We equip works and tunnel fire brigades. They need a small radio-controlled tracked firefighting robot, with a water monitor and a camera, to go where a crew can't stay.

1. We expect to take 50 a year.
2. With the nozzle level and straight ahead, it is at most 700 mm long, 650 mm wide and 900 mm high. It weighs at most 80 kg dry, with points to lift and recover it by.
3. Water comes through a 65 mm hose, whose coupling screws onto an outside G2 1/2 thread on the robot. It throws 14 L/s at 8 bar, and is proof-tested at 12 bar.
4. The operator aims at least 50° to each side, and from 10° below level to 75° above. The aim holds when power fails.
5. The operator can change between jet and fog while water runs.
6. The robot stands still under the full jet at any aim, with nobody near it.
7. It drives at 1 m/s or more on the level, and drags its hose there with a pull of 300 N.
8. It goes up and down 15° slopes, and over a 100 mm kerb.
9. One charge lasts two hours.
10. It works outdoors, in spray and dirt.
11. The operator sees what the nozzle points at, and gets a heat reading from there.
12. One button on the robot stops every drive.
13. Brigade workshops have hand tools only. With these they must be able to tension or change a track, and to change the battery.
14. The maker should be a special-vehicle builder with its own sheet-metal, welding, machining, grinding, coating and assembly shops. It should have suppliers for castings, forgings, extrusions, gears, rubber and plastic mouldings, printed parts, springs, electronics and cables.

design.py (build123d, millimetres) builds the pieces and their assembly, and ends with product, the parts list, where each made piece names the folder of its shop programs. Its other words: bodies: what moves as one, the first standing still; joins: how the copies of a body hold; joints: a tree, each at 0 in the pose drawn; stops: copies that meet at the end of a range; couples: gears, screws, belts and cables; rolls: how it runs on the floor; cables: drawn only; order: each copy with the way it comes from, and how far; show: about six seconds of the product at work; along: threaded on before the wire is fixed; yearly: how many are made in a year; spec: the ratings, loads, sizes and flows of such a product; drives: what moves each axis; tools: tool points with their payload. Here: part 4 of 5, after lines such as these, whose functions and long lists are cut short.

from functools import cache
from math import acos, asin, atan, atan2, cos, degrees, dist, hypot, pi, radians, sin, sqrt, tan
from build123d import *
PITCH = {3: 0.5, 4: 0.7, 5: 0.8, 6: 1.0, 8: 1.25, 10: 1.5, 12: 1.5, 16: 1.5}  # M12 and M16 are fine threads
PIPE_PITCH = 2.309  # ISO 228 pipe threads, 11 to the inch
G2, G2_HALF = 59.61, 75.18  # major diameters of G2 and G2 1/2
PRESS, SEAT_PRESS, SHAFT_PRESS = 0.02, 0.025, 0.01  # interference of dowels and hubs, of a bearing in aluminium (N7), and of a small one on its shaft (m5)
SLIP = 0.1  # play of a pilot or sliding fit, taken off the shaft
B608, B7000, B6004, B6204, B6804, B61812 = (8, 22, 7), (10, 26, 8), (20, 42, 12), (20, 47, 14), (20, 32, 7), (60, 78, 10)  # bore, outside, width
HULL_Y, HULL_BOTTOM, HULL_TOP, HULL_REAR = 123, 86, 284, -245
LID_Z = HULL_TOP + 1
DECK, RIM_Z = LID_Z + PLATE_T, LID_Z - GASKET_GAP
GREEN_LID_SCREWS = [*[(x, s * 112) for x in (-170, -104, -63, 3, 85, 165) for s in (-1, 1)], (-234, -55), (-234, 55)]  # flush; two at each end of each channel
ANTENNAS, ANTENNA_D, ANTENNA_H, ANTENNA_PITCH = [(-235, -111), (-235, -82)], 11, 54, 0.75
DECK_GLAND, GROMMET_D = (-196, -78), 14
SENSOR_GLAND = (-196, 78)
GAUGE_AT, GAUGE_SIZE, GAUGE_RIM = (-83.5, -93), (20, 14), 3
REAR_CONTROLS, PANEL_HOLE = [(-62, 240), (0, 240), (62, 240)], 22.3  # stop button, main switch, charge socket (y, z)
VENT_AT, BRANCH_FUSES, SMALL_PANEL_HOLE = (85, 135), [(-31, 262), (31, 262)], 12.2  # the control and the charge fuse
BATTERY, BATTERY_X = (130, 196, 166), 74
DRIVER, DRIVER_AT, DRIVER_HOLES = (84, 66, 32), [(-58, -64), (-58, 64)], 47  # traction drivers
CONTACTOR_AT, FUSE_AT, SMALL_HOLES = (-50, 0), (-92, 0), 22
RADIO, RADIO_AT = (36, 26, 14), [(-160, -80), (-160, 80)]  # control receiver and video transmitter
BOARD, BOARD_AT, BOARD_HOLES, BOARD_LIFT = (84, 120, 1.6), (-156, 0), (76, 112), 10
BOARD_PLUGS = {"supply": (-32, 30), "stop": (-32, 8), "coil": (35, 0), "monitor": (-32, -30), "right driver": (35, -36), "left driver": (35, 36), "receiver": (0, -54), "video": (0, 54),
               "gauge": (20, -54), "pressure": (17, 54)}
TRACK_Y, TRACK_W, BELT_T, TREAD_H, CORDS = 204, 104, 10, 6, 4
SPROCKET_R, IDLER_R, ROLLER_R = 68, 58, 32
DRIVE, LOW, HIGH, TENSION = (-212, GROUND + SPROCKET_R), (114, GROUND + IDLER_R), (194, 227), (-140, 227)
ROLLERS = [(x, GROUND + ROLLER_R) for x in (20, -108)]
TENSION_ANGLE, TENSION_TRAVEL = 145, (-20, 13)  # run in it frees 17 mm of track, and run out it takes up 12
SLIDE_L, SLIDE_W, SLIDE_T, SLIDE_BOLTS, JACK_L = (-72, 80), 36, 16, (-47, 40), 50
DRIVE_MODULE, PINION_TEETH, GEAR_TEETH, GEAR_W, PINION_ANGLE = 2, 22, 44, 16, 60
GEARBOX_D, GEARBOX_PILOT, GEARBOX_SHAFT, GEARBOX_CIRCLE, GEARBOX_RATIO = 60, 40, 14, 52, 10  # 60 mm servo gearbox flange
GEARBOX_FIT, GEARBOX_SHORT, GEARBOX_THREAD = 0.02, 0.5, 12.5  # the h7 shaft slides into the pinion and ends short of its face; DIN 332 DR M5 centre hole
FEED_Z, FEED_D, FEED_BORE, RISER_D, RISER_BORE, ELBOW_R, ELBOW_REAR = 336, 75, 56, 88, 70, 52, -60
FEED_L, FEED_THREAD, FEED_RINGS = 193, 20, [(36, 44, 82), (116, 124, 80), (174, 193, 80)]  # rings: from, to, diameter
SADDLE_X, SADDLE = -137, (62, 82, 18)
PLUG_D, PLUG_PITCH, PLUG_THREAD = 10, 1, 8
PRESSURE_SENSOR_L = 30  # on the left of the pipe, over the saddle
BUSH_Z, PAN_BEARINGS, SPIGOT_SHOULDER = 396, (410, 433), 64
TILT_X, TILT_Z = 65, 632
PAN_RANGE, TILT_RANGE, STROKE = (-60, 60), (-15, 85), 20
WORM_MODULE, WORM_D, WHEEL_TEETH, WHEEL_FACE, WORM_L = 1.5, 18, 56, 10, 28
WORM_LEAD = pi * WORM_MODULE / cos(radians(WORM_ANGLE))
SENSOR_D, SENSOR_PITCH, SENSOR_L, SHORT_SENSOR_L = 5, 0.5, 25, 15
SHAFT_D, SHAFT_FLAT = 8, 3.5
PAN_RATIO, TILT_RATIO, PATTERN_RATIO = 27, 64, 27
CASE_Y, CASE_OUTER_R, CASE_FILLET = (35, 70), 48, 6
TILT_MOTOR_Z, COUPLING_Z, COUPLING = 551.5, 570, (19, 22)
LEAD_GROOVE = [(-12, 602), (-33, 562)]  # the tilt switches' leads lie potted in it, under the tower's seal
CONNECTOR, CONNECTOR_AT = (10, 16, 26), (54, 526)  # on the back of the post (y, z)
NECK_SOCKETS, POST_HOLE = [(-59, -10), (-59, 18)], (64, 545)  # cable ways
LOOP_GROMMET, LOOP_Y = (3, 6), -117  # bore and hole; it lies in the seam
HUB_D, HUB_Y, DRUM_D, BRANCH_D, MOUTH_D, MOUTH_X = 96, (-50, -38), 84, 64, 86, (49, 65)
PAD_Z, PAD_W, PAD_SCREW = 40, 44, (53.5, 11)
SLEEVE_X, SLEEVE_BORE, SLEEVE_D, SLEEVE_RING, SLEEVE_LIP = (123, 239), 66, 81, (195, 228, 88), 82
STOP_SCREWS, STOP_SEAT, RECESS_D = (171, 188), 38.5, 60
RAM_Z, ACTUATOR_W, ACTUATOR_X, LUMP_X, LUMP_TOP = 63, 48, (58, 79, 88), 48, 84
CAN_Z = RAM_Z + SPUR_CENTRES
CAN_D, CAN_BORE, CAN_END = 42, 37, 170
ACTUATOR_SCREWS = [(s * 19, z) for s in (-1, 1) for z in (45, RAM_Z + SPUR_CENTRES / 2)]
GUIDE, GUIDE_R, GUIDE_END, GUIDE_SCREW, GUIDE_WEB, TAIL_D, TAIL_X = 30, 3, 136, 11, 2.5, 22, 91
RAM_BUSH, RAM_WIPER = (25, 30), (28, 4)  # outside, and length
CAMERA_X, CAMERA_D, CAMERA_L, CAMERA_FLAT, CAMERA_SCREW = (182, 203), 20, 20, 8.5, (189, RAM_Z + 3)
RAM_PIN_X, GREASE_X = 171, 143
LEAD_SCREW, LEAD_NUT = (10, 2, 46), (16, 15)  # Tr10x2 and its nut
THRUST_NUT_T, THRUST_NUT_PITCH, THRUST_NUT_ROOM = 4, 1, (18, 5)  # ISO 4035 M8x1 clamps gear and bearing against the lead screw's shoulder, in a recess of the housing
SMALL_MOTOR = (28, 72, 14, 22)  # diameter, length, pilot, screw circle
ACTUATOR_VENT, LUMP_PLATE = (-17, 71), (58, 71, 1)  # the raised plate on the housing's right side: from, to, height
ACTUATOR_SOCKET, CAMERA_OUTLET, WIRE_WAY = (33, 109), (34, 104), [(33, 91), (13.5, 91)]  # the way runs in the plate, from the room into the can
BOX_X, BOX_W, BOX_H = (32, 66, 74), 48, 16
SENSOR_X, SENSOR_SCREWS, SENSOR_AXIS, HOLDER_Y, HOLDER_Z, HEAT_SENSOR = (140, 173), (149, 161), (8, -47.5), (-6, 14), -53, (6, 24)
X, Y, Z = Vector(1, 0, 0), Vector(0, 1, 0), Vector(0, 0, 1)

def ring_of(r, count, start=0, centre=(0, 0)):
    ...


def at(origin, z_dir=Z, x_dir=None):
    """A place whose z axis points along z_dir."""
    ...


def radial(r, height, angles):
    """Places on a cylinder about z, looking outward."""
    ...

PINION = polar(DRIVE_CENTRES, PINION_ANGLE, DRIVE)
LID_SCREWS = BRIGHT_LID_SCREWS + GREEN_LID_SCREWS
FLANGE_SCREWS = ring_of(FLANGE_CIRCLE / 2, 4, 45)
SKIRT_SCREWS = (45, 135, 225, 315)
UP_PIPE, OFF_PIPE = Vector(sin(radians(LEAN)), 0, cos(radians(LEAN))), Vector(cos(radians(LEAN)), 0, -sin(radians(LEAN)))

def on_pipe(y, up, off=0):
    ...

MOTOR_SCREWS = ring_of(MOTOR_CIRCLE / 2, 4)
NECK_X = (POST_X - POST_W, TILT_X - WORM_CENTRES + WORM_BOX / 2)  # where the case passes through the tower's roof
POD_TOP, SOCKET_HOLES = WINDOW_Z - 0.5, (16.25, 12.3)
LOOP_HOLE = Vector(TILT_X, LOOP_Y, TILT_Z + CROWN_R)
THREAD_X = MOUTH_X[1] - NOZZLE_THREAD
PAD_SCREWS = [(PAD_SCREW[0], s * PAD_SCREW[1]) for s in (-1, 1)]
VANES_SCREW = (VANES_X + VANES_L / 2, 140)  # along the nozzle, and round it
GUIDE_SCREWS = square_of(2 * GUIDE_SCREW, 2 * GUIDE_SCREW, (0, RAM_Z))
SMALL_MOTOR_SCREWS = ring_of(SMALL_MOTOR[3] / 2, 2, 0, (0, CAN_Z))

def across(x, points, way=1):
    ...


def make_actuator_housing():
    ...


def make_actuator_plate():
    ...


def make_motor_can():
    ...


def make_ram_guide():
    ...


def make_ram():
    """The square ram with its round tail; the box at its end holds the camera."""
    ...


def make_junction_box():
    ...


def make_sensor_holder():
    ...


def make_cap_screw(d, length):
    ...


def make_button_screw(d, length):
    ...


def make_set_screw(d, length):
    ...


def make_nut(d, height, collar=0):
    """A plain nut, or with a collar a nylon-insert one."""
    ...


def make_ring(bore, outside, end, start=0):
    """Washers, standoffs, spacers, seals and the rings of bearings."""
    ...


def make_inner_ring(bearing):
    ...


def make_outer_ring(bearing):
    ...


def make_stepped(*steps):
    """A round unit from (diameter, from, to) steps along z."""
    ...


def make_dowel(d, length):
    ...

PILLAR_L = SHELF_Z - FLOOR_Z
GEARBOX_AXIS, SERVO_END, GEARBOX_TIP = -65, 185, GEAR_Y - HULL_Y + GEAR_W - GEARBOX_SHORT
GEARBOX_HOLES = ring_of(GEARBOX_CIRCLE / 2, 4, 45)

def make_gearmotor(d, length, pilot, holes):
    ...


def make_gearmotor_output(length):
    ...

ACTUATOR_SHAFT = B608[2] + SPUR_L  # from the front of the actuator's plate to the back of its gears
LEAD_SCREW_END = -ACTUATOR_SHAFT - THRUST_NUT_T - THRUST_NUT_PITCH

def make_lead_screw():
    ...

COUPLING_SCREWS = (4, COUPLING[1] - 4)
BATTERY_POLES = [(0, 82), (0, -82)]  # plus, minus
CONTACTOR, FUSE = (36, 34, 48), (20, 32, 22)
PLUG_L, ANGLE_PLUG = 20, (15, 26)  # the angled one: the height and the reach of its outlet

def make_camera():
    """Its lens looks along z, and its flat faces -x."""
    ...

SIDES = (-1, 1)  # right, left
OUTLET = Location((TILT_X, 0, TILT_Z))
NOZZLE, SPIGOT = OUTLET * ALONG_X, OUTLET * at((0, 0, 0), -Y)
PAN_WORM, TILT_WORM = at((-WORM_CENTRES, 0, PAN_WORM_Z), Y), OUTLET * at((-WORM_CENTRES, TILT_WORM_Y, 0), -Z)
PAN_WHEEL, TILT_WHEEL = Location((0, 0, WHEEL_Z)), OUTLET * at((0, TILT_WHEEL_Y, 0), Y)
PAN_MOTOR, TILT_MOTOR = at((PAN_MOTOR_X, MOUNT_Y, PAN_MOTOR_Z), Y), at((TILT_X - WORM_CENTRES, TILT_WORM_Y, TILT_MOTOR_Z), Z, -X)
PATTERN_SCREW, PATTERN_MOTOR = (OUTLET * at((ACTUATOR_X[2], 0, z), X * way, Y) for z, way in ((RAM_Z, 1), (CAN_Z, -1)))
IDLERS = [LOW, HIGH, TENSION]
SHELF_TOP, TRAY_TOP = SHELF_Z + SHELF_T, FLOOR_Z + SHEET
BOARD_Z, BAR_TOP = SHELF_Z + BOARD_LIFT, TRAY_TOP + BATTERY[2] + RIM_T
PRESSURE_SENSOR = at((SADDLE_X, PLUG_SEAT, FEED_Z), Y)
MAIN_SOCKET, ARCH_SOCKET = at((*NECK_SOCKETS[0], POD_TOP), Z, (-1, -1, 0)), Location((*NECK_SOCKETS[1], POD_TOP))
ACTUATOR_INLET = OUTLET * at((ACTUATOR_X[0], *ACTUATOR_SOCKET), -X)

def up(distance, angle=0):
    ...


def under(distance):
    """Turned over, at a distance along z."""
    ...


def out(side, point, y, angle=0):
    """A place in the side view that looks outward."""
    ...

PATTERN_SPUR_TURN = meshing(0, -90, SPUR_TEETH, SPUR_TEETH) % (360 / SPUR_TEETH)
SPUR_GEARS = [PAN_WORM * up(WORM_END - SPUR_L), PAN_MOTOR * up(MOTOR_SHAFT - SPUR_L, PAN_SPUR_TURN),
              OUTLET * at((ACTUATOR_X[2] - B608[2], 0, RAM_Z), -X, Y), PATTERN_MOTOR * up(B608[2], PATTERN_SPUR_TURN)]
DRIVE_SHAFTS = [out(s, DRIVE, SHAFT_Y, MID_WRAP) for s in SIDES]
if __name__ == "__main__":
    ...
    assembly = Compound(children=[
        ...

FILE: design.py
        *[NOZZLE * radial(STOP_SEAT, x, [180])[0] * make_button_screw(6, 8) for x in STOP_SCREWS],  # Stop screw
        OUTLET * make_actuator_housing(),  # Actuator housing-1
        *[OUTLET * Location((*p, LUMP_TOP - 5)) * make_cap_screw(4, 45) for p in PAD_SCREWS],  # Housing screw
        OUTLET * at((LUMP_X, *ACTUATOR_VENT), -X) * make_stepped((4, -5, 0), (10, 0, 4), (7, 4, 6)),  # Actuator vent-1
        OUTLET * make_actuator_plate(),  # Actuator plate-1
        *[OUTLET * p * make_cap_screw(3, 16) for p in across(ACTUATOR_X[2], ACTUATOR_SCREWS) + across(ACTUATOR_X[1], GUIDE_SCREWS, -1)],  # Actuator screw
        PATTERN_MOTOR * make_gearmotor(*SMALL_MOTOR[:3], ring_of(SMALL_MOTOR[3] / 2, 2)),  # Pattern gearmotor-1
        PATTERN_MOTOR * up(0, PATTERN_SPUR_TURN) * make_gearmotor_output(ACTUATOR_SHAFT),  # Pattern gearmotor output-1
        *[OUTLET * p * make_button_screw(3, 14) for p in across(ACTUATOR_X[1], SMALL_MOTOR_SCREWS, -1)],  # Pattern motor screw
        OUTLET * at((ACTUATOR_X[2], 0, CAN_Z), X) * make_motor_can(),  # Motor can-1
        OUTLET * at((ACTUATOR_X[2] + 4, (CAN_BORE - SLIP) / 2 + 3, CAN_Z), Y) * make_set_screw(3, 3),  # Can screw-1
        PATTERN_SCREW * up(-B608[2]) * make_outer_ring(B608),  # Thrust bearing-1
        PATTERN_SCREW * up(-B608[2]) * make_inner_ring(B608),  # Thrust bearing inner ring-1
        PATTERN_SCREW * make_lead_screw(),  # Lead screw-1
        PATTERN_SCREW * under(-ACTUATOR_SHAFT) * make_nut(SHAFT_D, THRUST_NUT_T),  # Thrust nut-1
        OUTLET * at((TAIL_X, 0, RAM_Z), X) * make_ring(LEAD_SCREW[0] + SLIP, *LEAD_NUT),  # Lead nut-1
        OUTLET * make_ram_guide(),  # Ram guide-1
        OUTLET * at((GUIDE_END - RAM_WIPER[1], 0, RAM_Z), -X) * make_ring(TAIL_D, RAM_BUSH[0] + 2 * PRESS, RAM_BUSH[1]),  # Ram bush-1
        OUTLET * at((GUIDE_END, 0, RAM_Z), -X) * make_ring(TAIL_D - SLIP, RAM_WIPER[0] + 0.2, RAM_WIPER[1]),  # Ram wiper-1
        OUTLET * make_ram(),  # Ram-1
        OUTLET * at((GREASE_X, 1 - GUIDE / 2, RAM_Z), -Y) * make_set_screw(4, 6),  # Grease screw-1
        OUTLET * Location((RAM_PIN_X, 0, SLEEVE_D / 2 - 3.5)) * make_dowel(6, 16),  # Ram pin-1
        OUTLET * at((CAMERA_X[1], 0, RAM_Z), X) * make_camera(),  # Camera-1
        OUTLET * at((CAMERA_SCREW[0], -CAMERA_FLAT - 6, CAMERA_SCREW[1]), -Y) * make_set_screw(4, 6),  # Camera screw-1
        OUTLET * make_junction_box(),  # Junction box-1
        *[OUTLET * at((*p, 4 - PAD_Z - BOX_H), -Z) * make_cap_screw(4, 16) for p in PAD_SCREWS],  # Box screw
        OUTLET * make_sensor_holder(),  # Sensor holder-1
        *[OUTLET * at((x, 0, HOLDER_Z + 6), -Z) * make_cap_screw(3, 12) for x in SENSOR_SCREWS],  # Holder screw
        OUTLET * at((SENSOR_X[0] + 3, *SENSOR_AXIS), X) * make_stepped((HEAT_SENSOR[0], 0, HEAT_SENSOR[1])),  # Heat sensor-1
    ])


# ---- The product
def copies(name, *numbers):
    return [f"{name}-{n}" for n in numbers]


def first(name, count):
    return copies(name, *range(1, count + 1))


def sided(k, **counts):
    """The copies on the right (k = 0) or the left (k = 1), from each piece's count a side."""
    return [f"{name.replace('_', ' ')}-{k * count + n}" for name, count in counts.items() for n in range(1, count + 1)]


def xyz(point):
    return [round(v, 3) for v in (point.position if isinstance(point, Location) else Vector(point))]


def put(names, *moves, **more):
    """A step of assembly; the moves lead from the piece's place outward."""
    step = {"put": [names] if isinstance(names, str) else names, **more}
    if len(moves) == 1:
        step.update({"from": xyz(moves[0].normalized()), "travel": round(moves[0].length)})
    elif moves:
        step["path"] = [xyz(move) for move in moves]
    return step


def group(name, *steps):
    return {"group": name, "steps": list(steps)}


def axis_of(place):
    return Plane(place).z_dir


def one_by_one(name, places, travel, start=1):
    return [put(f"{name}-{n}", axis_of(p) * travel) for n, p in enumerate(places, start)]


def thread(d, start, end, male=True, pitch=None, point=(0, 0)):
    return {"male": male, "d": d, "pitch": pitch or PITCH[d], "from": [*point, start], "to": [*point, end]}


def bought(name, finish=None, grams=None, **more):
    return {"bought": name, **({"finish": finish} if finish else {}), **({"grams": grams} if grams else {}), **more}


GREEN, BLACK, ANODISED, BRIGHT, DARK_STEEL, PLASTIC, RUBBER = "#2fae35 paint", "#202021 paint", "black anodised", "stainless steel", "blackened steel", "#1d1d1f plastic", "black rubber"
S235, AL6061 = "mild steel S235", "aluminium 6061-T6"
MADE = [
    (S235, GREEN, "Hull tub, Hull side, Hull rim, Tow eye, Tension pad, Battery tray, Lid, Deck channel"),
    (S235, "zinc steel", "Battery bar"),
    (S235, BLACK, "Side plate, Tension link"),
    ("structural steel S355", BLACK, "Track frame"),
    ("foam", RUBBER, "Lid gasket, Gauge gasket, Tower seal"),  # closed-cell EPDM
    ("rubber CR", RUBBER, "Track"),  # flame-retardant
    ("aluminium 5052-H32", "aluminium", "Shelf"),
    ("FR4", "green plastic", "Controller board"),
    ("acetal (POM)", PLASTIC, "Seal bush"),
    ("steel C45", DARK_STEEL, "Idler axle, Tension axle, Roller axle, Spur gear"),
    ("alloy steel 42CrMo4", DARK_STEEL, "Pinion, Drive gear, Drive shaft, Worm"),
    ("stainless steel 303", "#55555a steel", "Shaft collar, Shaft spacer"),
    ("phosphor bronze", "bronze", "Worm wheel, Tilt wheel"),
    ("aluminium 7075-T6", ANODISED, "Sprocket"),
    ("aluminium A356", BLACK, "Inlet elbow, Outlet body, Front cover, Rear cover"),
    (AL6061, BLACK, "Feed pipe, Inlet flange, Foot, Saddle, Pan head, Cross tube, Rise tube, Tilt spigot, Cover boss"),
    (AL6061, ANODISED, "Idler, Roller, Tension slide, Drive case, Sprocket rim, Bearing cup, Pan housing, Bearing spacer, Worm bracket, Worm cap, Motor plate, Sensor bar, Tilt case, "
                       "Bearing retainer, Nozzle body, Straightener, Baffle, Sleeve, Actuator housing, Actuator plate, Motor can, Ram guide, Ram"),
    ("PA12", PLASTIC, "Junction box, Sensor holder"),
]
STANDARD = {
    BRIGHT: {"Front lid screw": "ISO7380 M4x12", "Plate screw": "ISO4762 M8x20", "Plate button screw": "ISO7380 M8x16", "Shaft screw": "ISO7380 M8x25", "Washer": "ISO7089 M8",
             "Bonding screw": "ISO7380 M5x6", "Earth screw": "ISO4762 M6x20", "Earth nut": "ISO4032 M6", "Camera screw": "ISO4026 M4x6", "Gland nut": "ISO4035 M16x1.5"},
    GREEN: {"Lid screw": "ISO10642 M4x12"},
    "zinc steel": {"Battery rod": "ROD M6x180", "Battery nut": "ISO7040 M6", "Pillar screw": "ISO7380 M5x12", "Standoff": "STANDOFF M3x10",
                   "Board screw": "ISO4762 M3x10", "Shelf screw": "ISO4762 M4x8", "Thin nut": "ISO4035 M12x1.5"},
    PLASTIC: {"Cable gland": "GLAND M16", "Small gland": "GLAND M12"},
    RUBBER: {"Swivel O-ring": "ORING 56x2.5", "Bush O-ring": "ORING 74x2.5", "Sleeve O-ring": "ORING 61x2.5"},
    DARK_STEEL: {
        "Frame screw": "ISO4762 M6x8", "Gearbox screw": "ISO4762 M5x16", "Case dowel": "ISO2338 6x14", "Case screw": "ISO4762 M5x35", "Rim screw": "ISO4762 M6x16",
        "Cup stud": "STUD M5x15", "Cup nut": "ISO7040 M5", "Axle screw": "ISO4762 M10x25", "Link nut": "ISO7040 M8",
        "Deck screw": "ISO4762 M6x12", "Flange screw": "ISO4762 M8x35", "Flange nut": "ISO7040 M8", "Wheel screw": "ISO10642 M4x12", "Wheel set screw": "ISO4026 M4x10",
        "Worm cap screw": "ISO4762 M3x10", "Bracket screw": "ISO4762 M5x12", "Head dowel": "ISO2338 5x12", "Motor screw": "ISO7380 M3x12", "Pan mount screw": "ISO7380 M4x16",
        "Tilt mount screw": "ISO4762 M4x30", "Hub screw": "ISO4026 M4x4", "Bar screw": "ISO4762 M4x16", "Post screw": "ISO4762 M6x35", "Front cover screw": "ISO4762 M5x16",
        "Rear cover screw": "ISO4762 M5x12", "Crown screw": "ISO4762 M5x55", "Retainer screw": "ISO4762 M4x16", "Straightener screw": "ISO4026 M5x12", "Baffle screw": "ISO4762 M8x120",
        "Stop screw": "ISO7380 M6x8", "Housing screw": "ISO4762 M4x45", "Actuator screw": "ISO4762 M3x16", "Pattern motor screw": "ISO7380 M3x14", "Can screw": "ISO4026 M3x3",
        "Ram pin": "ISO2338 6x16", "Box screw": "ISO4762 M4x16", "Holder screw": "ISO4762 M3x12", "Stop pin": "ISO2338 5x14", "Mount dowel": "ISO2338 3x10",
        "Connector screw": "ISO4762 M3x8", "Grease screw": "ISO4026 M4x6", "Pinion screw": "ISO7380 M5x12", "Thrust nut": "ISO4035 M8x1, thread lock"},
}
BEARINGS = {"Case bearing": "BEARING 6204", "Cup bearing": "BEARING 6004", "Idler bearing": "BEARING 6004", "Roller bearing": "BEARING 6804", "Trunnion bearing": "BEARING 6804", "Thrust bearing": "BEARING 608"}
TRACK_MOTOR = f"brushless servo gear motor 24 V 400 W, right-angle {GEARBOX_RATIO}:1, 12 N m at 300 rpm, with encoder and 2 N m motor brake"
PAN_UNIT, TILT_UNIT = (f"sealed DC gear motor 36 mm, IP67, 24 V 20 W, {ratio}:1, with encoder and suppression" for ratio in (PAN_RATIO, TILT_RATIO))
PATTERN_UNIT = f"DC gear motor 28 mm, 24 V 10 W, {PATTERN_RATIO}:1, with encoder and suppression"
SCREW_UNIT, SWIVEL_UNIT = "lead screw Tr10x2 with bronze nut", "sealed thin-section ball bearing 61812, 60 x 78 x 10"
WORM_BEARING_UNIT = "sealed angular contact ball bearing 7000, 10 x 26 x 8"
MOTOR_THREADS = [thread(3, 0, -6, False, point=p) for p in MOTOR_SCREWS]
UNITS = {
    "Battery": bought("LiFePO4 battery 25.6 V 30 Ah with protection board and thermistor", PLASTIC, 6500),
    "Pillar": bought("hexagon spacer M5 x 90", "aluminium", 20, threads=[thread(5, 0, 14, False), thread(5, PILLAR_L, PILLAR_L - 14, False)]),
    "Traction driver": bought("brushless servo driver 24 V 25 A, 60 A peak, with RS-485 and brake output", "aluminium", 280),
    "Contactor": bought("DC contactor 100 A, 24 V coil", PLASTIC, 190),
    "Main fuse": bought("fuse 60 A in its holder", PLASTIC, 45),
    "Slope sensor": bought("two-axis slope sensor 5 V, for soldering to a board", PLASTIC, 1),
    "Control fuse": bought("fuse 8 A in a panel holder M12, IP67", PLASTIC, 8, threads=[thread(12, 0, -12)]),
    "Charge fuse": bought("fuse 15 A in a panel holder M12, IP67", PLASTIC, 8, threads=[thread(12, 0, -12)]),
    "Pressure sensor": bought("pressure sensor M10x1 with bonded seal, 16 bar, 5 V, IP67", BRIGHT, 35, material="stainless steel 316", threads=[thread(PLUG_D, 0, -PLUG_THREAD, pitch=PLUG_PITCH)]),
    "Tray nut": bought("weld nut DIN 929 M6", GREEN, 3, material=S235, threads=[thread(6, -0.9, 5, False)]),
    "Lid spacer": bought("spacer 4.3 x 8 x 4", BRIGHT, 1),
    "Slide bolt": bought("hexagon bolt DIN 931 M8 x 35, 8.8", DARK_STEEL, 19, threads=[thread(8, -13, -35)]),
    "Jack screw": bought("set screw DIN 913 M6 x 50, 45H", DARK_STEEL, 8, threads=[thread(6, 0, -JACK_L)]),
    "Control receiver": bought("radio control receiver 5 V with antenna socket", PLASTIC, 20),
    "Video transmitter": bought("video transmitter 24 V 3 W with antenna socket", "aluminium", 25),
    "Stop button": bought("emergency stop button 22 mm, 24 V 10 A, IP67", "#c0281e plastic", 55, threads=[thread(22, 0, -14, pitch=1.5)]),
    "Main switch": bought("battery main switch 22 mm, 100 A, IP67", PLASTIC, 90, threads=[thread(22, 0, -14, pitch=1.5)]),
    "Charge socket": bought("charge socket 22 mm with cap, 15 A, IP67", PLASTIC, 35, threads=[thread(22, 0, -14, pitch=1.5)]),
    "Panel nut": bought("panel nut M22x1.5", "zinc steel", 8, threads=[thread(22, 0, 5, False, 1.5)]),
    "Hull vent": bought("membrane vent M12x1.5", PLASTIC, 3, threads=[thread(12, 0, -10)]),
    "Charge gauge": bought("snap-in battery gauge 24 V, IP67", "#12301a plastic", 6, material="ABS"),
    "Grommet": bought("cable grommet 10 x 14", RUBBER, 1, material="rubber EPDM"),
    "Loop grommet": bought("cable grommet 3 x 6", RUBBER, 0.2, material="rubber EPDM"),
    "Antenna": bought("stub antenna with sealed panel stud M6x0.75", PLASTIC, 12, threads=[thread(6, 0, -10, pitch=ANTENNA_PITCH)]),
    "Track gearmotor": bought(TRACK_MOTOR, BLACK, 2900, threads=[thread(5, 0, -13, False, point=p) for p in GEARBOX_HOLES]),
    "Track gearmotor output": bought(TRACK_MOTOR, "steel", 60, threads=[thread(5, GEARBOX_TIP, GEARBOX_TIP - GEARBOX_THREAD, False)]),
    "Pinion washer": bought("large washer ISO 7094, 5.5 x 18 x 2", DARK_STEEL, 3.6),
    "Track cords": bought("endless band of aramid cords 92 x 1, rubber coated", RUBBER, 170, flexible=True),
    "Shaft seal": bought("lip seal 25 x 35 x 7", RUBBER, 5, material="rubber NBR"),
    "Wheel seal": bought("lip seal 80 x 90 x 5", RUBBER, 12, material="rubber NBR"),
    "Ram wiper": bought("rod wiper 22 x 28 x 4", RUBBER, 1, material="rubber NBR"),
    "Ram bush": bought("plastic plain bush 22 x 25 x 30", PLASTIC, 5, material="acetal (POM)"),
    "Worm bearing": bought(WORM_BEARING_UNIT, "steel", 13),
    "Worm bearing inner ring": bought(WORM_BEARING_UNIT, "steel", 6),
    "Coupling": bought("flexible beam coupling 19 x 22, bores 8, 4 N m", BRIGHT, 30, material="stainless steel 303",
                       threads=[{"male": False, "d": 4, "pitch": PITCH[4], "from": [COUPLING[0] / 2, 0, z], "to": [SHAFT_FLAT, 0, z]} for z in COUPLING_SCREWS]),
    "Gear key": bought("parallel key DIN 6885 A 6 x 6 x 18", "steel", 4),
    "Sprocket key": bought("parallel key DIN 6885 A 6 x 6 x 20", "steel", 5),
    "Gear circlip": bought("circlip DIN 471 20 x 1.2", DARK_STEEL, material="spring steel", flexible=True),
    "Wheel circlip": bought("circlip DIN 471 20 x 1.2", DARK_STEEL, material="spring steel", flexible=True),
    "Swivel circlip": bought("circlip DIN 471 60 x 2", DARK_STEEL, material="spring steel", flexible=True),
    "Swivel bearing": bought(SWIVEL_UNIT, "steel", 70),
    "Swivel bearing inner ring": bought(SWIVEL_UNIT, "steel", 40),
    "Pipe elbow": bought("butt-weld elbow 2 inch schedule 40, short radius", BLACK, 150, material=AL6061),
    "Hose coupling": bought("fire hose coupling 65 with G2-1/2 thread and gasket", "aluminium", 260, material=AL6061, threads=[thread(G2_HALF, 0, FEED_THREAD, False, PIPE_PITCH)]),
    "Plug": bought("screw plug M10x1 with bonded seal", BRIGHT, 20, material="stainless steel 316", threads=[thread(PLUG_D, 0, -PLUG_THREAD, pitch=PLUG_PITCH)]),
    "Gauge plug": bought("flanged screw plug M10x1 with bonded seal", BRIGHT, 23, material="stainless steel 316", threads=[thread(PLUG_D, 0, -PLUG_THREAD, pitch=PLUG_PITCH)]),
    "Pan gearmotor": bought(PAN_UNIT, "steel", 330, threads=MOTOR_THREADS),
    "Pan gearmotor output": bought(PAN_UNIT, "steel", 12),
    "Tilt gearmotor": bought(TILT_UNIT, "steel", 350, threads=MOTOR_THREADS),
    "Tilt gearmotor output": bought(TILT_UNIT, "steel", 12),
    "Pattern gearmotor": bought(PATTERN_UNIT, "steel", 170, threads=[thread(3, 0, -6, False, point=p) for p in ring_of(SMALL_MOTOR[3] / 2, 2)]),
    "Pattern gearmotor output": bought(PATTERN_UNIT, "steel", 12),
    "Lead screw": bought(SCREW_UNIT, "steel", 32, threads=[thread(SHAFT_D, THRUST_NUT_PITCH - ACTUATOR_SHAFT, LEAD_SCREW_END, pitch=THRUST_NUT_PITCH)]),
    "Lead nut": bought(SCREW_UNIT, "bronze", 16),
    "Limit switch": bought("inductive limit switch M5x0.5 x 25, 1.5 mm range, NPN, 24 V, IP67", DARK_STEEL, 3, threads=[thread(SENSOR_D, 0, SENSOR_L, pitch=SENSOR_PITCH)]),
    "Short limit switch": bought("inductive limit switch M5x0.5 x 15, 1.5 mm range, NPN, 24 V, IP67", DARK_STEEL, 2, threads=[thread(SENSOR_D, 0, SHORT_SENSOR_L, pitch=SENSOR_PITCH)]),
    "Switch nut": bought("lock nut M5x0.5, 7 across flats", DARK_STEEL, 0.5, threads=[thread(SENSOR_D, 0, 2.5, False, SENSOR_PITCH)]),
    "Main socket": bought("panel socket M16, 24 poles, keyed, 3 A, IP67", PLASTIC, 18, threads=[thread(16, 0, -12), thread(16, 3, 9, pitch=0.75)]),
    "Main plug": bought("angled plug M16, 24 poles, keyed, 3 A, IP67", PLASTIC, 25, threads=[thread(16, 0, 6, False, 0.75)]),
    "Neck socket": bought("panel socket M12, 8 poles, keyed, 2 A, IP67", PLASTIC, 10, threads=[thread(12, 0, -10), thread(12, 3, 9, pitch=1)]),
    "Neck connector": bought("plug and socket, 20 poles, keyed and latched, 3 A, IP67", PLASTIC, 10),
    "Actuator socket": bought("screw-in socket M12, 8 poles, keyed, 2 A, IP67", PLASTIC, 8, threads=[thread(12, 0, -3, pitch=1), thread(12, 3, 9, pitch=1)]),
    "Arch plug": bought("straight plug M12, 8 poles, keyed, 2 A, IP67", PLASTIC, 10, threads=[thread(12, 0, 6, False, 1)]),
    "Actuator vent": bought("membrane vent M4", PLASTIC, 1, threads=[thread(4, 0, -5)]),
    "Camera": bought("bullet camera 20 mm, 5 V 1 W, IP67", "#08080a plastic", 18),
    "Heat sensor": bought("infrared heat sensor 6 mm, 5 V, IP67", PLASTIC, 4),
}
PIECES = {
    **{name: {"folder": name.lower().replace(" ", "_"), "material": material, "finish": finish} for material, finish, names in MADE for name in names.split(", ")},
    **{name: bought(size, finish) for finish, sizes in STANDARD.items() for name, size in sizes.items()},
    **{name + ring: bought(size + ", sealed, C3", DARK_STEEL) for name, size in BEARINGS.items() for ring in ("", " inner ring")},
    **UNITS,
}
# Medium thread lock also holds the nozzle in the outlet, and seals the screws that pass through the hull or the waterway.
# Track frames, gearmotors, drive cases, foot, saddle and the actuator's joints are bedded on flange sealant, which isn't drawn
for name, piece in PIECES.items():
    if name.endswith((" screw", " bolt", " rod")) and name not in ("Flange screw", "Lead screw"):
        piece["bought"] += ", thread lock"
for wetted in ("Baffle screw", "Straightener screw"):
    PIECES[wetted].update(material="stainless steel 316", finish="#55555a stainless steel")
PIECES["Nozzle body"]["threads"] = [thread(G2, THREAD_X, MOUTH_X[1] - 4, pitch=PIPE_PITCH)]
PIECES["Outlet body"]["threads"] = [{"male": False, "d": G2, "pitch": PIPE_PITCH, "from": [MOUTH_X[1] - 5, 0, 0], "to": [THREAD_X + 1, 0, 0]}]


def bearing(name, *numbers):
    return copies(name, *numbers) + copies(name + " inner ring", *numbers)


SIDE_NAMES = ("right", "left")
WHEELS = [(f"{side} {name}", k, kind, k * len(places) + n + 1, p, r) for k, side in enumerate(SIDE_NAMES)
          for kind, names, places, r in (("Idler", ("front idler", "nose idler", "tension idler"), IDLERS, IDLER_R), ("Roller", ("front roller", "rear roller"), ROLLERS, ROLLER_R))
          for n, (name, p) in enumerate(zip(names, places))]
BODIES = {
    "hull": ["Hull tub-1"],
    **{f"{side} sprocket": [*sided(k, Drive_shaft=1, Gear_key=1, Sprocket_key=1, Drive_gear=1, Gear_circlip=1, Sprocket=1, Sprocket_rim=2, Rim_screw=6, Shaft_spacer=1, Shaft_collar=1,
                                   Shaft_screw=1, Case_bearing_inner_ring=1, Cup_bearing_inner_ring=1), f"Washer-{5 * k + 5}"] for k, side in enumerate(SIDE_NAMES)},
    **{f"{side} pinion": sided(k, Pinion=1, Pinion_washer=1, Pinion_screw=1, Track_gearmotor_output=1) for k, side in enumerate(SIDE_NAMES)},
    **{name: [f"{kind}-{n}", *copies(f"{kind} bearing", 2 * n - 1, 2 * n)] for name, k, kind, n, p, r in WHEELS},
    "neck": ["Pan head-1", "Cross tube-1", *first("Pipe elbow", 2), "Rise tube-1", "Tilt spigot-1", "Cover boss-1", *first("Swivel bearing inner ring", 3), *first("Swivel circlip", 2),
             *first("Swivel O-ring", 2), *first("Worm bearing", 4), *first("Worm cap", 2), *first("Worm cap screw", 4), "Worm bracket-1", *first("Bracket screw", 3), *first("Head dowel", 4),
             *first("Motor plate", 2), *first("Motor screw", 8), *first("Pan mount screw", 2), *first("Tilt mount screw", 2), "Pan gearmotor-1", "Tilt gearmotor-1", "Sensor bar-1",
             *first("Bar screw", 2), *first("Limit switch", 2), *first("Short limit switch", 2), *first("Switch nut", 4), "Tilt case-1", *first("Post screw", 2), "Trunnion bearing-1", "Front cover-1", "Rear cover-1", *first("Front cover screw", 2),
             *first("Rear cover screw", 2), "Crown screw-1", "Main socket-1", "Main plug-1", "Gland nut-2", "Neck socket-1", "Thin nut-2", "Arch plug-1",
             "Loop grommet-1", "Tower seal-1", "Wheel seal-1", "Neck connector-1", "Connector screw-1", *first("Mount dowel", 4)],
    "pan worm": ["Worm-1", *copies("Worm bearing inner ring", 1, 2), "Spur gear-1", "Hub screw-1"],
    "pan motor": ["Pan gearmotor output-1", "Spur gear-2", "Hub screw-2"],
    "tilt worm": ["Worm-2", *copies("Worm bearing inner ring", 3, 4), "Coupling-1", *copies("Hub screw", 5, 6), "Tilt gearmotor output-1"],
    "nozzle": ["Outlet body-1", "Swivel bearing-3", "Bearing retainer-1", *first("Retainer screw", 5), "Tilt wheel-1", *first("Wheel set screw", 4), *copies("Stop pin", 3, 4),
               "Trunnion bearing inner ring-1", "Nozzle body-1", "Swivel O-ring-3", "Straightener-1", "Straightener screw-1", "Baffle-1", "Baffle screw-1", "Sleeve O-ring-1",
               "Actuator housing-1", *first("Housing screw", 2), "Actuator vent-1", "Actuator socket-1", "Arch plug-2", "Actuator plate-1", *first("Actuator screw", 8), "Pattern gearmotor-1",
               *first("Pattern motor screw", 2), "Motor can-1", "Can screw-1", "Thrust bearing-1", "Ram guide-1", "Ram bush-1", "Ram wiper-1", "Small gland-2", "Junction box-1", *first("Box screw", 2)],
    "lead screw": ["Lead screw-1", "Thrust bearing inner ring-1", "Spur gear-3", "Thrust nut-1", "Hub screw-3"],
    "pattern motor": ["Pattern gearmotor output-1", "Spur gear-4", "Hub screw-4"],
    "sleeve": ["Sleeve-1", *first("Stop screw", 2), "Ram-1", "Ram pin-1", "Grease screw-1", "Lead nut-1", "Camera-1", "Camera screw-1", "Sensor holder-1", *first("Holder screw", 2), "Heat sensor-1"],
}
WELDS = [
    *[("Hull tub-1", other) for other in ("Hull side-1", "Hull side-2", "Hull rim-1", "Tow eye-1", "Battery tray-1")], *[(nut, "Battery tray-1") for nut in first("Tray nut", 2)],
    *[(f"Hull side-{n}", f"Tension pad-{n}") for n in (1, 2)],
    *[(f"Hull side-{n}", "Hull rim-1") for n in (1, 2)], *[("Lid-1", other) for other in ("Deck channel-1", "Deck channel-2", "Gland nut-1")],
    *[("Inlet elbow-1", other) for other in ("Feed pipe-1", "Inlet flange-1", "Foot-1")], ("Feed pipe-1", "Saddle-1"),
    ("Pan head-1", "Cross tube-1"), ("Cross tube-1", "Pipe elbow-1"), ("Pipe elbow-1", "Rise tube-1"), ("Rise tube-1", "Pipe elbow-2"), ("Pipe elbow-2", "Tilt spigot-1"), ("Pipe elbow-1", "Cover boss-1"),
]
PRESSED = [
    # The standoffs and the cups' studs are clinched: the sheet flows into their undercuts
    *[(standoff, "Shelf-1") for standoff in first("Standoff", 4)],
    *[(f"{a}-{n}", f"{b}-{n}") for n in (1, 2) for a, b in (("Case bearing", "Drive case"), ("Shaft seal", "Drive case"), ("Cup bearing", "Bearing cup"))],
    *[(c, f"{plate}-{k + 1}") for k in (0, 1) for plate, counts in (("Track frame", {"Case_dowel": 2}), ("Side plate", {"Cup_stud": 3})) for c in sided(k, **counts)],
    *[(ring, f"{kind}-{n}") for name, k, kind, n, p, r in WHEELS for ring in copies(f"{kind} bearing", 2 * n - 1, 2 * n)],
    *[(dowel, "Pan head-1") for dowel in first("Head dowel", 4)], *[(f"Worm bearing inner ring-{n}", f"Worm-{(n + 1) // 2}") for n in (1, 3)],
    *[(f"Mount dowel-{n}", f"Motor plate-{(n + 1) // 2}") for n in (1, 2, 3, 4)], *[(f"Stop pin-{n}", "Worm wheel-1" if n < 3 else "Tilt wheel-1") for n in (1, 2, 3, 4)],
    ("Swivel bearing inner ring-2", "Pan head-1"), ("Swivel bearing inner ring-1", "Pan head-1"), ("Swivel bearing inner ring-3", "Tilt spigot-1"),
    ("Wheel seal-1", "Tilt case-1"), ("Trunnion bearing inner ring-1", "Outlet body-1"), ("Ram pin-1", "Ram-1"), ("Ram bush-1", "Ram guide-1"), ("Ram wiper-1", "Ram guide-1"), ("Grommet-1", "Lid-1"),
]
MOULDED = [(f"Track-{n}", f"Track cords-{n}") for n in (1, 2)]
SNAPPED = [("Charge gauge-1", "Lid-1")]
GLUED = [("Worm bearing-1", "Worm bracket-1"), ("Worm bearing-3", "Tilt case-1"), ("Worm bearing inner ring-2", "Worm-1"), ("Worm bearing inner ring-4", "Worm-2"),
         ("Tower seal-1", "Tilt case-1"), ("Tilt wheel-1", "Outlet body-1"), ("Lead nut-1", "Ram-1"), ("Heat sensor-1", "Sensor holder-1"),
         ("Slope sensor-1", "Controller board-1")]  # this one is soldered


def hinge(name, on_body, moves, place, axis, **more):
    return {"name": name, "type": "hinge", "on": on_body, "moves": moves, "at": xyz(place), "axis": xyz(axis), **more}

JOINTS = [
    *[hinge(f"{side} track", "hull", f"{side} sprocket", out(s, DRIVE, TRACK_Y), Y) for s, side in zip(SIDES, SIDE_NAMES)],
    *[hinge(f"{side} pinion", "hull", f"{side} pinion", out(s, PINION, HULL_Y), Y) for s, side in zip(SIDES, SIDE_NAMES)],
    *[hinge(name, "hull", name, out(SIDES[k], p, TRACK_Y), Y) for name, k, kind, n, p, r in WHEELS],
    hinge("pan", "hull", "neck", up(PAN_BEARINGS[1]), Z, range=list(PAN_RANGE)),
    hinge("pan worm", "neck", "pan worm", PAN_WORM, Y),
    hinge("pan motor", "neck", "pan motor", PAN_MOTOR, Y),
    hinge("tilt", "neck", "nozzle", OUTLET, -Y, range=list(TILT_RANGE)),
    hinge("tilt worm", "neck", "tilt worm", TILT_WORM, Z),
    {"name": "pattern", "type": "slide", "on": "nozzle", "moves": "sleeve", "at": xyz(NOZZLE * up(RAM_PIN_X)), "axis": xyz(X), "range": [0, STROKE]},
    hinge("lead screw", "nozzle", "lead screw", PATTERN_SCREW, X),
    hinge("pattern motor", "nozzle", "pattern motor", PATTERN_MOTOR, X),
]
COUPLES = [
    *[{"follows": f"{side} pinion", "drive": f"{side} track", "ratio": -GEAR_TEETH / PINION_TEETH, "between": [f"Pinion-{n}", f"Drive gear-{n}"]} for n, side in enumerate(SIDE_NAMES, 1)],
    *[{"follows": name, "drive": f"{SIDE_NAMES[k]} track", "between": [f"{kind}-{n}", f"Sprocket-{k + 1}"], "belt": f"Track-{k + 1}"} for name, k, kind, n, p, r in WHEELS],
    {"follows": "pan worm", "drive": "pan", "ratio": -WHEEL_TEETH, "between": ["Worm-1", "Worm wheel-1"]},
    {"follows": "pan motor", "drive": "pan worm", "ratio": -1, "between": ["Spur gear-2", "Spur gear-1"]},
    {"follows": "tilt worm", "drive": "tilt", "ratio": WHEEL_TEETH, "between": ["Worm-2", "Tilt wheel-1"]},
    {"follows": "lead screw", "drive": "pattern", "ratio": -360 / LEAD_SCREW[1], "between": ["Lead screw-1", "Lead nut-1"], "unit": True},
    {"follows": "pattern motor", "drive": "lead screw", "ratio": -1, "between": ["Spur gear-4", "Spur gear-3"]},
]


def track_unit_order(k):
    side, outward = SIDE_NAMES[k], Y * SIDES[k]
    of = lambda **counts: sided(k, **counts)
    washers, axle_screws, clips, rims, rim_screws = of(Washer=5), of(Axle_screw=5), of(Wheel_circlip=5), of(Sprocket_rim=2), of(Rim_screw=6)
    steps = [
        group(f"{side} frame", put(of(Track_frame=1)), put(of(Case_dowel=2), outward * 20)), put(f"@{side} frame", outward * 20),
        put(of(Frame_screw=5)[1:4], outward * -40, Z * 210), put(of(Frame_screw=5)[0], outward * -70, X * 20, Z * 150), put(of(Frame_screw=5)[4], outward * -40, Z * 150),
        put(of(Track_gearmotor=1, Track_gearmotor_output=1), outward * -52, Z * 200), put(of(Gearbox_screw=4), outward * 30),
        put(of(Pinion=1), outward * 30), put(of(Pinion_washer=1), outward * 10), put(of(Pinion_screw=1), outward * 20),  # it slides on over the key, so nothing presses on the gearbox's bearings
        group(f"{side} final drive", put(of(Drive_case=1)), put(of(Case_bearing=1, Case_bearing_inner_ring=1), outward * -45), put(of(Shaft_seal=1), outward * 15),
              put(of(Drive_shaft=1), outward * 60), put(of(Gear_key=1), Plane(DRIVE_SHAFTS[k]).x_dir * 8, outward * -30), put(of(Drive_gear=1), outward * -30), put(of(Gear_circlip=1), outward * -15)),
        put(f"@{side} final drive", outward * 40), put(of(Case_screw=5), outward * 45), put(of(Sprocket_key=1), Plane(DRIVE_SHAFTS[k]).x_dir * 15),
        group(f"{side} sprocket", put(of(Sprocket=1)), put(rims[0], outward * -10), put(rims[1], outward * 10), put(rim_screws[:3], outward * -30), put(rim_screws[3:], outward * 30)),
        put(f"@{side} sprocket", outward * 100), put(of(Shaft_spacer=1), outward * 55),
        put(of(Idler_axle=2, Roller_axle=2), outward * 20), put(axle_screws[2:], outward * -35, Z * -100), put(axle_screws[1], outward * -45, X * -40, Z * 100),
        group(f"{side} tensioner", put(of(Tension_slide=1)), put(of(Tension_axle=1), outward * 20), put(axle_screws[0], outward * -35)),
        put(f"@{side} tensioner", outward * 20), put(washers[:2], outward * 20), put(of(Slide_bolt=2), outward * 40),  # left loose, with the slide run in
    ]
    for (name, _, kind, n, _, _), clip in zip(WHEELS[5 * k:], clips):
        steps += [group(name, put(f"{kind}-{n}"), put(bearing(f"{kind} bearing", 2 * n - 1), outward * -30), put(bearing(f"{kind} bearing", 2 * n), outward * 30)),
                  put(f"@{name}", outward * 90), put(clip, outward * 35)]
    return steps + [
        group(f"{side} track", put(of(Track_cords=1)), put(of(Track=1), in_place="poured")),  # the rubber is pressed round the cords
        put(f"@{side} track", in_place="wound"),  # it is hooked over the other wheels, and lifted over the tension idler last
        put(of(Jack_screw=1), Plane(out(SIDES[k], TENSION, 0, TENSION_ANGLE)).x_dir * 55),  # it tensions the track; a spanner then locks the bolts from above, between hull and track
        group(f"{side} cup", put(of(Bearing_cup=1)), put(of(Cup_bearing=1, Cup_bearing_inner_ring=1), outward * 20)),
        group(f"{side} side plate", put(of(Side_plate=1)), put(of(Cup_stud=3), outward * 20), put(f"@{side} cup", outward * -20), put(of(Cup_nut=3), outward * -20), put(of(Tension_link=1), outward * -10),
              put(washers[2], outward * 10), put(of(Plate_screw=2)[0], outward * 30), put(of(Link_nut=1), outward * -20)),
        put(f"@{side} side plate", outward * 35), put(washers[3], outward * 10), put(of(Plate_screw=2)[1], outward * 30), put(of(Plate_button_screw=1), outward * 25),
        put(of(Shaft_collar=1), outward * 20), put(washers[4], outward * 10), put(of(Shaft_screw=1), outward * 35),
    ]


HULL_ORDER = [
    put("Hull tub-1"), put("Hull side-1", Y * -10), put("Hull side-2", Y * 10), put("Tension pad-1", Y * 20, Z * 100), put("Tension pad-2", Y * -20, Z * 100),
    group("tray", put("Battery tray-1"), put(first("Tray nut", 2), Z * 30)), put("@tray", Z * 210), put("Hull rim-1", Z * 10, X * -20), put("Tow eye-1", X * -50),
    put("Hull vent-1", X * -20), put("Thin nut-1", X * 40, Z * 170),
]
ELECTRICS_ORDER = [
    put(first("Pillar", 4), Z * 220), put(first("Pillar screw", 4), Z * -20),
    group("shelf", put("Shelf-1"), put(first("Standoff", 4), Z * -15), group("board", put("Controller board-1"), put("Slope sensor-1", Z * 10)), put("@board", Z * 10), put(first("Board screw", 4), Z * 15),
          put([*first("Traction driver", 2), "Contactor-1", "Main fuse-1", "Control receiver-1", "Video transmitter-1"], Z * 30), put(first("Shelf screw", 12), Z * 60)),
    put("@shelf", Z * 130), put(copies("Pillar screw", 5, 6, 7, 8), Z * 130),
    put("Battery-1", Z * 220), put(first("Battery rod", 2), Z * 220), put("Battery bar-1", Z * 50), put(first("Battery nut", 2), Z * 50),
    put(["Stop button-1", "Main switch-1", "Charge socket-1"], X * -60), put(first("Panel nut", 3), X * 40, Z * 80),
    put(["Control fuse-1", "Charge fuse-1"], X * -40), put(copies("Thin nut", 3, 4), X * 40, Z * 60),
    group("feed pipe", put("Inlet elbow-1"), put("Feed pipe-1", X * -15), put("Inlet flange-1", Z * 15), put("Foot-1", Z * -15), put("Saddle-1", Z * -20),
          put("Hose coupling-1", X * -30), put("Plug-1", X * 30), put("Gauge plug-1", Z * 20), put("Pressure sensor-1", Y * 20), put("Bonding screw-1", Y * -15)),
    group("deck", put("Lid-1"), put([*first("Deck channel", 2), "Gland nut-1"], Z * -20), put("Cable gland-1", Z * -30), put(["Grommet-1", "Small gland-1", *first("Antenna", 2)], Z * 20),
          put("Thin nut-5", Z * -25), group("gauge", put("Charge gauge-1"), put("Gauge gasket-1", Z * -15)), put("@gauge", Z * 20),
          put("@feed pipe", Z * 20), put("Earth nut-1", Vector(-30, -90, 0)), put(["Earth screw-1", *first("Deck screw", 7)], Z * -45)),
    put("Lid gasket-1", Z * 10), put(first("Lid spacer", len(LID_SCREWS)), Z * 10), put("@deck", Z * 50), put([*first("Front lid screw", 2), *first("Lid screw", len(GREEN_LID_SCREWS))], Z * 130),
]
MONITOR_ORDER = [
    group("waterway", put("Pan head-1"), put("Cross tube-1", Y * -10), put("Pipe elbow-1", Y * -10), put("Rise tube-1", UP_PIPE * 10), put("Pipe elbow-2", UP_PIPE * 10),
          put("Tilt spigot-1", Y * 10), put("Cover boss-1", X * 10), put(copies("Head dowel", 1, 2), X * -15)),
    group("pan wheel", put("Worm wheel-1"), put(copies("Stop pin", 1, 2), Z * 15)),
    group("pan housing", put("Pan housing-1"), put("@pan wheel", Z * 20), *one_by_one("Wheel screw", radial(1, 0, SKIRT_SCREWS), 40)),
    # The pan head lies on the anvil, spigot up, with the housing dropped over it. A sleeve presses each bearing on by its inner ring, and the outer ring slides into the housing
    group("swivel", put("@waterway"), put("@pan housing", Z * -85), put(bearing("Swivel bearing", 2), Z * -55), put("Bearing spacer-1", Z * -45), put(bearing("Swivel bearing", 1), Z * -30),
          put("Swivel circlip-1", Z * -20), put("Swivel O-ring-1", Z * -15), put("Seal bush-1", Z * -20), put("Bush O-ring-1", Z * -15)),
    put("@swivel", Z * 20), *[put(f"Flange screw-{n}", Z * 44, Vector(*p, 0)) for n, p in enumerate(FLANGE_SCREWS, 1)],
    *[put(f"Flange nut-{n}", Z * -15, Vector(*p, 0) * 4) for n, p in enumerate(FLANGE_SCREWS, 1)],
    group("pan worm", put("Worm-1"), put(bearing("Worm bearing", 1), Y * -15), put(bearing("Worm bearing", 2), Y * 35)),
    group("pan motor", put("Motor plate-1"), put(first("Mount dowel", 2), X * 15), put(["Pan gearmotor-1", "Pan gearmotor output-1"], Y * -30), put(first("Motor screw", 4), Y * 30), put("Spur gear-2", Y * 25),
          put("Hub screw-2", Plane(SPUR_GEARS[1]).x_dir * 30)),
    group("pan drive", put("Worm bracket-1"), put("@pan worm", Y * -110), put("Worm cap-1", Y * -10), put(copies("Worm cap screw", 1, 2), Y * -20)),
    put("@pan drive", X * -50), put(first("Bracket screw", 3), X * -45), put("@pan motor", X * -50), put(first("Pan mount screw", 2), X * 110), put("Spur gear-1", Y * 25), put("Hub screw-1", X * 30),
    group("sensor bar", put("Sensor bar-1"), put(first("Limit switch", 2), Z * 25), put(first("Switch nut", 2), Z * 10)), put("@sensor bar", X * 30), put(first("Bar screw", 2), X * 30),
    group("tilt wheel", put("Tilt wheel-1"), put("Wheel seal-1", Y * -15), put(copies("Stop pin", 3, 4), Y * 15)),
    group("outlet", put("Outlet body-1"), put("@tilt wheel", Y * 40), *one_by_one("Wheel set screw", [TILT_WHEEL * p for p in radial(1, 0, SKIRT_SCREWS)], 30), put(bearing("Trunnion bearing", 1), Y * 15)),
    put("Bearing retainer-1", Y * 45), put(bearing("Swivel bearing", 3), Y * 30), put("Swivel circlip-2", Y * 20), put("Swivel O-ring-2", Y * 15), put("@outlet", Y * 40),
    put(first("Retainer screw", 5), Y * -20),
    group("tilt motor", put("Motor plate-2"), put(copies("Mount dowel", 3, 4), X * -15), put(["Tilt gearmotor-1", "Tilt gearmotor output-1"], Z * -30),
          put(copies("Motor screw", 5, 6, 7, 8), Z * 30)),
    group("tilt drive", put("Tilt case-1"), put("Tower seal-1", Z * -125), put("@tilt motor", X * 6, Y * 60), put(first("Tilt mount screw", 2), X * -40),
          put("Coupling-1", Z * 120), put("Hub screw-6", X * 20), put(bearing("Worm bearing", 4), Z * 95), put("Neck connector-1", X * -20), put("Connector screw-1", X * -20),
          put(first("Short limit switch", 2), Y * 20), put(copies("Switch nut", 3, 4), Y * 10)),
    put(copies("Head dowel", 3, 4), Y * 60), put("@tilt drive", Y * 45), put(first("Post screw", 2), Y * 45),
    group("tilt worm", put("Worm-2"), put(bearing("Worm bearing", 3), Z * 25)),
    put("@tilt worm", Z * 110, lead=WORM_LEAD, at=xyz(TILT_WORM)), put("Worm cap-2", Z * 20), put(copies("Worm cap screw", 3, 4), Z * 20), put("Hub screw-5", X * 30),
    group("front end", put("Nozzle body-1"), put("Straightener-1", X * -85), put("Straightener screw-1", axis_of(NOZZLE * radial(1, 0, VANES_SCREW[1:])[0]) * 20), put("Baffle-1", X * 110),
          put("Baffle screw-1", X * 140), put("Swivel O-ring-3", X * -25), put("Sleeve O-ring-1", X * 35), put("Sleeve-1", X * 130), put(first("Stop screw", 2), Y * -20)),
    put("@front end", X * 30),  # screwed in by its G2 thread
    group("ram", put("Ram-1"), put("Lead nut-1", X * -20), put("Ram pin-1", Z * -20), put("Camera-1", X * 30), put(["Camera screw-1", "Grease screw-1"], Y * -15)),
    group("actuator", put("Actuator plate-1"), put(bearing("Thrust bearing", 1), X * 20), put("Lead screw-1", X * 35), put("Ram guide-1", X * 55), put(copies("Actuator screw", 5, 6, 7, 8), X * -30),
          put("Ram bush-1", X * 45), put("Ram wiper-1", X * 15),
          put(["Pattern gearmotor-1", "Pattern gearmotor output-1"], X * 60), put(first("Pattern motor screw", 2), X * -30), put("Spur gear-3", X * -25), put("Thrust nut-1", X * -15), put("Hub screw-3", Y * 30),
          put("Spur gear-4", X * -25), put("Hub screw-4", Plane(SPUR_GEARS[3]).x_dir * 30), put("Actuator housing-1", X * -25), put(first("Actuator screw", 4), X * 25), put("Motor can-1", X * 90),
          put("Can screw-1", Y * 15), put("Small gland-2", X * 20), put("@ram", X * 55), put("Actuator vent-1", X * -25)),
    put("@actuator", Z * 30), put(first("Housing screw", 2), Z * 95), put("Actuator socket-1", X * -25),
    group("heat sensor", put("Sensor holder-1"), put("Heat sensor-1", X * 40)), put("@heat sensor", Z * -20), put(first("Holder screw", 2), Z * -20),
    put("Junction box-1", Z * -15), put(first("Box screw", 2), Z * -25),
    group("rear cover", put("Rear cover-1"), put(["Main socket-1", "Neck socket-1"], Z * 20), put(["Gland nut-2", "Thin nut-2"], Z * -20, X * 80)),
    put("@rear cover", X * -170), put(first("Rear cover screw", 2), X * -60), put("Loop grommet-1", X * 20), put("Front cover-1", X * 130), put(first("Front cover screw", 2), X * 25), put("Crown screw-1", OFF_PIPE * 60),
    put(["Main plug-1", "Arch plug-1"], Z * 20), put("Arch plug-2", X * -20),
]

DRIVE_IN = 400


def wire(d, finish, body, *corners):
    """A lead laid from corner to corner, with bends of a little over three diameters."""
    corners = [Vector(c) for c in corners]
    ways = [(b - a).normalized() for a, b in zip(corners, corners[1:])]
    through = [(corners[0], ways[0])]
    for corner, before, after in zip(corners[1:], ways, ways[1:]):
        back = 3.2 * d * tan(radians(before.get_angle(after)) / 2)
        through += [(corner - before * back, before), (corner + after * back, after)]
    return {"d": d, "finish": finish, "through": [[body, xyz(p), xyz(way)] for p, way in (*through, (corners[-1], ways[-1]))]}


def free_cable(d, start, end, **runs):
    """A black cable that hangs in a curve through points of several bodies; it passes a place along its z axis."""
    stops = [(body, p) for body, run in runs.items() for p in run]
    points = [Vector(xyz(p)) for _, p in stops]
    ways = [start, *[(b - a).normalized() + (c - b).normalized() for a, b, c in zip(points, points[1:], points[2:])], end]
    return {"d": d, "finish": RUBBER, "through": [[body, xyz(p), xyz(axis_of(p) if isinstance(p, Location) else Vector(way).normalized())] for (body, p), way in zip(stops, ways)]}


def on_board(plug, z=BOARD_Z + BOARD[2]):
    return (BOARD_AT[0] + BOARD_PLUGS[plug][0], BOARD_AT[1] + BOARD_PLUGS[plug][1], z)


def on_outlet(*points):
    return [(TILT_X + x, y, TILT_Z + z) for x, y, z in points]


RED = "#c0281e plastic"
PLUS, MINUS = ((BATTERY_X - 8, y, TRAY_TOP + BATTERY[2] + 4) for _, y in BATTERY_POLES)
FUSE_TOP, CONTACTOR_TOP, DRIVER_TOP, RADIO_TOP = (SHELF_TOP + size[2] for size in (FUSE, CONTACTOR, DRIVER, RADIO))
SWITCH_X, PANEL_Z = HULL_REAR + 36, REAR_CONTROLS[0][1]
PINS, ARCH_PINS = (*NECK_SOCKETS[0], POD_TOP - 12), (*NECK_SOCKETS[1], POD_TOP - 10)
CONTROL_TAB, CHARGE_TAB = ((HULL_REAR + 32, *p) for p in BRANCH_FUSES)
CONNECTOR_BACK, CONNECTOR_SIDE = (NECK_X[0] - CONNECTOR[0], CONNECTOR_AT[0], CONNECTOR_AT[1] - 3), (NECK_X[0] - 6, CONNECTOR_AT[0] + CONNECTOR[1] / 2, CONNECTOR_AT[1] - 8)
OVER_PAN_MOTOR = [(-49, -30, 514), (-49, 5, 515), (-53, 30, 522), (-52, 47, 523), CONNECTOR_BACK]
DOWN_THE_TOWER = [(-43, 67.5, 535), (-41, 68, 523), CONNECTOR_SIDE]
IN_GROOVE = [Vector(x, CASE_Y[1] - 1.3, z) for x, z in LEAD_GROOVE]
DOWN_THE_GROOVE = IN_GROOVE[1] - IN_GROOVE[0]
SOCKET_BACK = on_outlet((ACTUATOR_X[0] + 3, *ACTUATOR_SOCKET))[0]

# Rails and what they carry:
# 25.6 V power, 50 A for seconds: battery, 60 A fuse, main switch and contactor to the two traction drivers (10 mm2, then 4 mm2), on bolted ring lugs throughout.
#   Each driver feeds its gearmotor by a power cable (17 A, 50 A peak) and by a lead for encoder and brake (0.4 A); the brake closes when the driver is dead.
# 25.6 V control, 3 A, 5.5 A peak: main switch, a stub of 4 mm2, the 8 A control fuse, then 1 mm2 to the controller board. It feeds the video transmitter, the gauge and the four limit switches.
# 25.6 V behind the stop button, 2.7 A, 5 A peak: it feeds the contactor's coil (0.15 A) and the board's three H-bridges, so that the button cuts all five drives.
#   The bridges feed the pan and tilt motors (1 A, limited to 2 A) and the pattern motor (0.5 A, limited to 0.9 A) through the main cable.
#   The main plug and socket on the neck end that cable, and carry no traction current: each motor lead has a 3 A contact of its own.
# Charging, 15 A: the main switch's inlet, a stub of 4 mm2, the 15 A charge fuse, then 2.5 mm2 to the socket.
# 5 V, 1 A, from the board's converter: the controller module, the slope sensor, the control receiver, the pressure sensor, the three encoders, the camera and the heat sensor.
# The drivers take their commands by RS-485. The arch cable serves the pattern motor and the camera, and the thin loop the heat sensor. There is no fan.
# What goes to the lid has 150 mm of slack, and plugs into the shelf's units. What lies in the neck ends in the neck connector, which frees the rear cover.
# Leads that share a plug are drawn to its middle
CABLES = [
    wire(6.5, RED, "hull", PLUS, (0, 82, PLUS[2]), (-40, 82, 240), (FUSE_AT[0], 60, 240), (FUSE_AT[0], 8, 240), (FUSE_AT[0], 8, FUSE_TOP)),
    wire(6.5, RED, "hull", (FUSE_AT[0], -8, FUSE_TOP), (FUSE_AT[0], -8, 236), (SWITCH_X, -5, 236)),
    wire(6.5, RED, "hull", (SWITCH_X, 5, 244), (-140, 5, 244), (-110, 0, 253), (-58, 0, 253), (-58, 0, CONTACTOR_TOP)),
    *[wire(5, RED, "hull", (-42, s * 10, CONTACTOR_TOP), (-42, s * 10, 248), (-42, s * 50, 248), (-42, s * 50, DRIVER_TOP)) for s in SIDES],
    wire(5, RUBBER, "hull", MINUS, (-26, MINUS[1], MINUS[2]), (-26, MINUS[1], DRIVER_TOP)),
    wire(5, RUBBER, "hull", MINUS, (5, -88, MINUS[2]), (-26, -55, 245), (-26, 62, 245), (-26, 62, DRIVER_TOP)),
    *[wire(6.5, "#e07818 plastic", "hull", (-88, s * 88, DRIVER_TOP), (-88, s * 88, 238), (-48, s * 109, 238), (-48, s * 109, 150), (-24, s * 88, 135)) for s in SIDES],
    *[wire(4, RUBBER, "hull", (-70, s * 90, DRIVER_TOP), (-70, s * 90, 229), (-36, s * 107, 229), (-36, s * 107, 165), (-18, s * 88, 155)) for s in SIDES],
    wire(5, RED, "hull", (SWITCH_X, -5, 236), (-183, -5, 236), (-183, 28, 262), (CHARGE_TAB[0], 28, 262)),
    wire(3.5, RED, "hull", (CHARGE_TAB[0], 34, 262), (-196, 34, 262), (-196, 66, PANEL_Z), (HULL_REAR + 26, 66, PANEL_Z)),
    wire(3.5, RUBBER, "hull", (HULL_REAR + 26, 58, PANEL_Z), (-195, 58, PANEL_Z), (-165, 30, 256), (-165, -70, 256), (-120, -92, 258), (40, -92, MINUS[2]), MINUS),
    wire(5, RED, "hull", (SWITCH_X, 5, 244), (-191, 5, 244), (-191, -28, 262), (CONTROL_TAB[0], -28, 262)),
    wire(2.5, RED, "hull", (CONTROL_TAB[0], -34, 262), (-176, -34, 262), (-176, 18, 228), on_board("supply", 214), on_board("supply")),
    wire(2.5, RUBBER, "hull", (-34, 40, DRIVER_TOP), (-34, 40, 224), (-170, 36, 224), on_board("supply", 212), on_board("supply")),
    wire(4, RUBBER, "hull", on_board("stop"), on_board("stop", 222), (-186, -62, PANEL_Z), (SWITCH_X, -62, PANEL_Z)),
    wire(3.5, RUBBER, "hull", on_board("coil"), on_board("coil", 217), (CONTACTOR_AT[0] - CONTACTOR[0] / 2, 0, 217)),
    *[wire(3.5, RUBBER, "hull", on_board(f"{side} driver"), on_board(f"{side} driver", 228), (-94, s * 50, 228), (-94, s * 50, DRIVER_TOP)) for s, side in zip(SIDES, SIDE_NAMES)],
    *[wire(3, RUBBER, "hull", on_board(plug), on_board(plug, 210), (*p, 210), (*p, RADIO_TOP)) for plug, p in zip(("receiver", "video"), RADIO_AT)],
    wire(2.5, RUBBER, "hull", (-172, -86, RADIO_TOP), (-172, -86, 212), (-220, -70, 212), (-220, -70, 110), (*ANTENNAS[0], 110), (*ANTENNAS[0], DECK - 10)),
    wire(2.5, RUBBER, "hull", (-172, 76, RADIO_TOP), (-172, 76, 212), (-236, 56, 212), (-236, 56, 130), (*ANTENNAS[1], 130), (*ANTENNAS[1], DECK - 10)),
    wire(2.5, RUBBER, "hull", on_board("gauge"), on_board("gauge", 222), (-142, -105, 222), (-136, -105, 125), (-108, -105, 125), (-108, -105, 248), (*GAUGE_AT, 256), (*GAUGE_AT, DECK - 12)),
    wire(3, RUBBER, "hull", on_board("pressure"), on_board("pressure", 222), (-142, 105, 222), (-136, 105, 125), (-108, 105, 125), (-108, 105, 250), (*SENSOR_GLAND, 256), (*SENSOR_GLAND, DECK + 48),
         (-175, 92, FEED_Z), (SADDLE_X, 92, FEED_Z), (PRESSURE_SENSOR * up(PRESSURE_SENSOR_L)).position),
    free_cable(10, Z, (1, 1, 0), hull=[on_board("monitor"), at((-196, 2, 222), (-0.3, 1, 0)), (-214, 50, 217), (-226, 88, 178), (-229, 58, 125), (-229, -45, 112), (-227, -92, 160), (-207, -84, 212),
                                       at((*DECK_GLAND, LID_Z - 35)), at((*DECK_GLAND, DECK)), (-178, -82, 322), (-144, -90, 349), (-123, -89, 379), (-130, -71, 411)],
               neck=[(-159, -42, 458), (-177, -21, 504), (-162, -30, 543), (-132, -46, 559), (-103, -45, 559), (MAIN_SOCKET * Location((ANGLE_PLUG[1], 0, 3 + ANGLE_PLUG[0]))).position]),
    free_cable(8, Z, X, neck=[(ARCH_SOCKET * up(3 + PLUG_L)).position],
               nozzle=[(-58, 31, 692), (-63, 33, 726), (-48, 33, 752), (-18, 33, 767), (15, 33, 770), (48, 33, 764), (ACTUATOR_INLET * up(3 + PLUG_L)).position]),
    free_cable(3, -X, X, neck=[*OVER_PAN_MOTOR[::-1], (-43, -47, 515), (-31, -64, 524), (-29, -90, 535), *[on_pipe(LOOP_Y, height, -39) for height in (50, 90, 130)], (40, LOOP_Y - 6, 657),
                               at((TILT_X - 10, LOOP_Y, 667), X), at(LOOP_HOLE - Z * 5), at(LOOP_HOLE), at(LOOP_HOLE + (-9.5, 0, 9.5), -X), (37, -120, 690), (27, -109, 691), (44, -99, 696), (73, -85, 697),
                               (93, -73, 691), (98, -59, 684)],
               nozzle=[(80, -51, 684), (48, -48, 681), (15, -36, 652), (16, -22, 608), (50, -5, 580), *on_outlet((BOX_X[0] - 6, 0, -53), (BOX_X[0] + 4, 0, -53), (MOUTH_X[0] + 3, 0, -53))]),
    # The heat sensor's lead bows to the left, far enough to stay slack at the end of the sleeve's stroke
    free_cable(4.5, X, X, nozzle=[*[OUTLET * at((x, 0, -53), X) for x in (MOUTH_X[0] + 3, BOX_X[2] - 4)], OUTLET * at((87, 17, -53.5), Y)],
               sleeve=[OUTLET * at((104, 34, -54), X), OUTLET * at((122, 21, -51), (0.3, -1, 0.25)), *[OUTLET * at((x, *SENSOR_AXIS), X) for x in (SENSOR_X[0], SENSOR_X[0] + 3)]]),
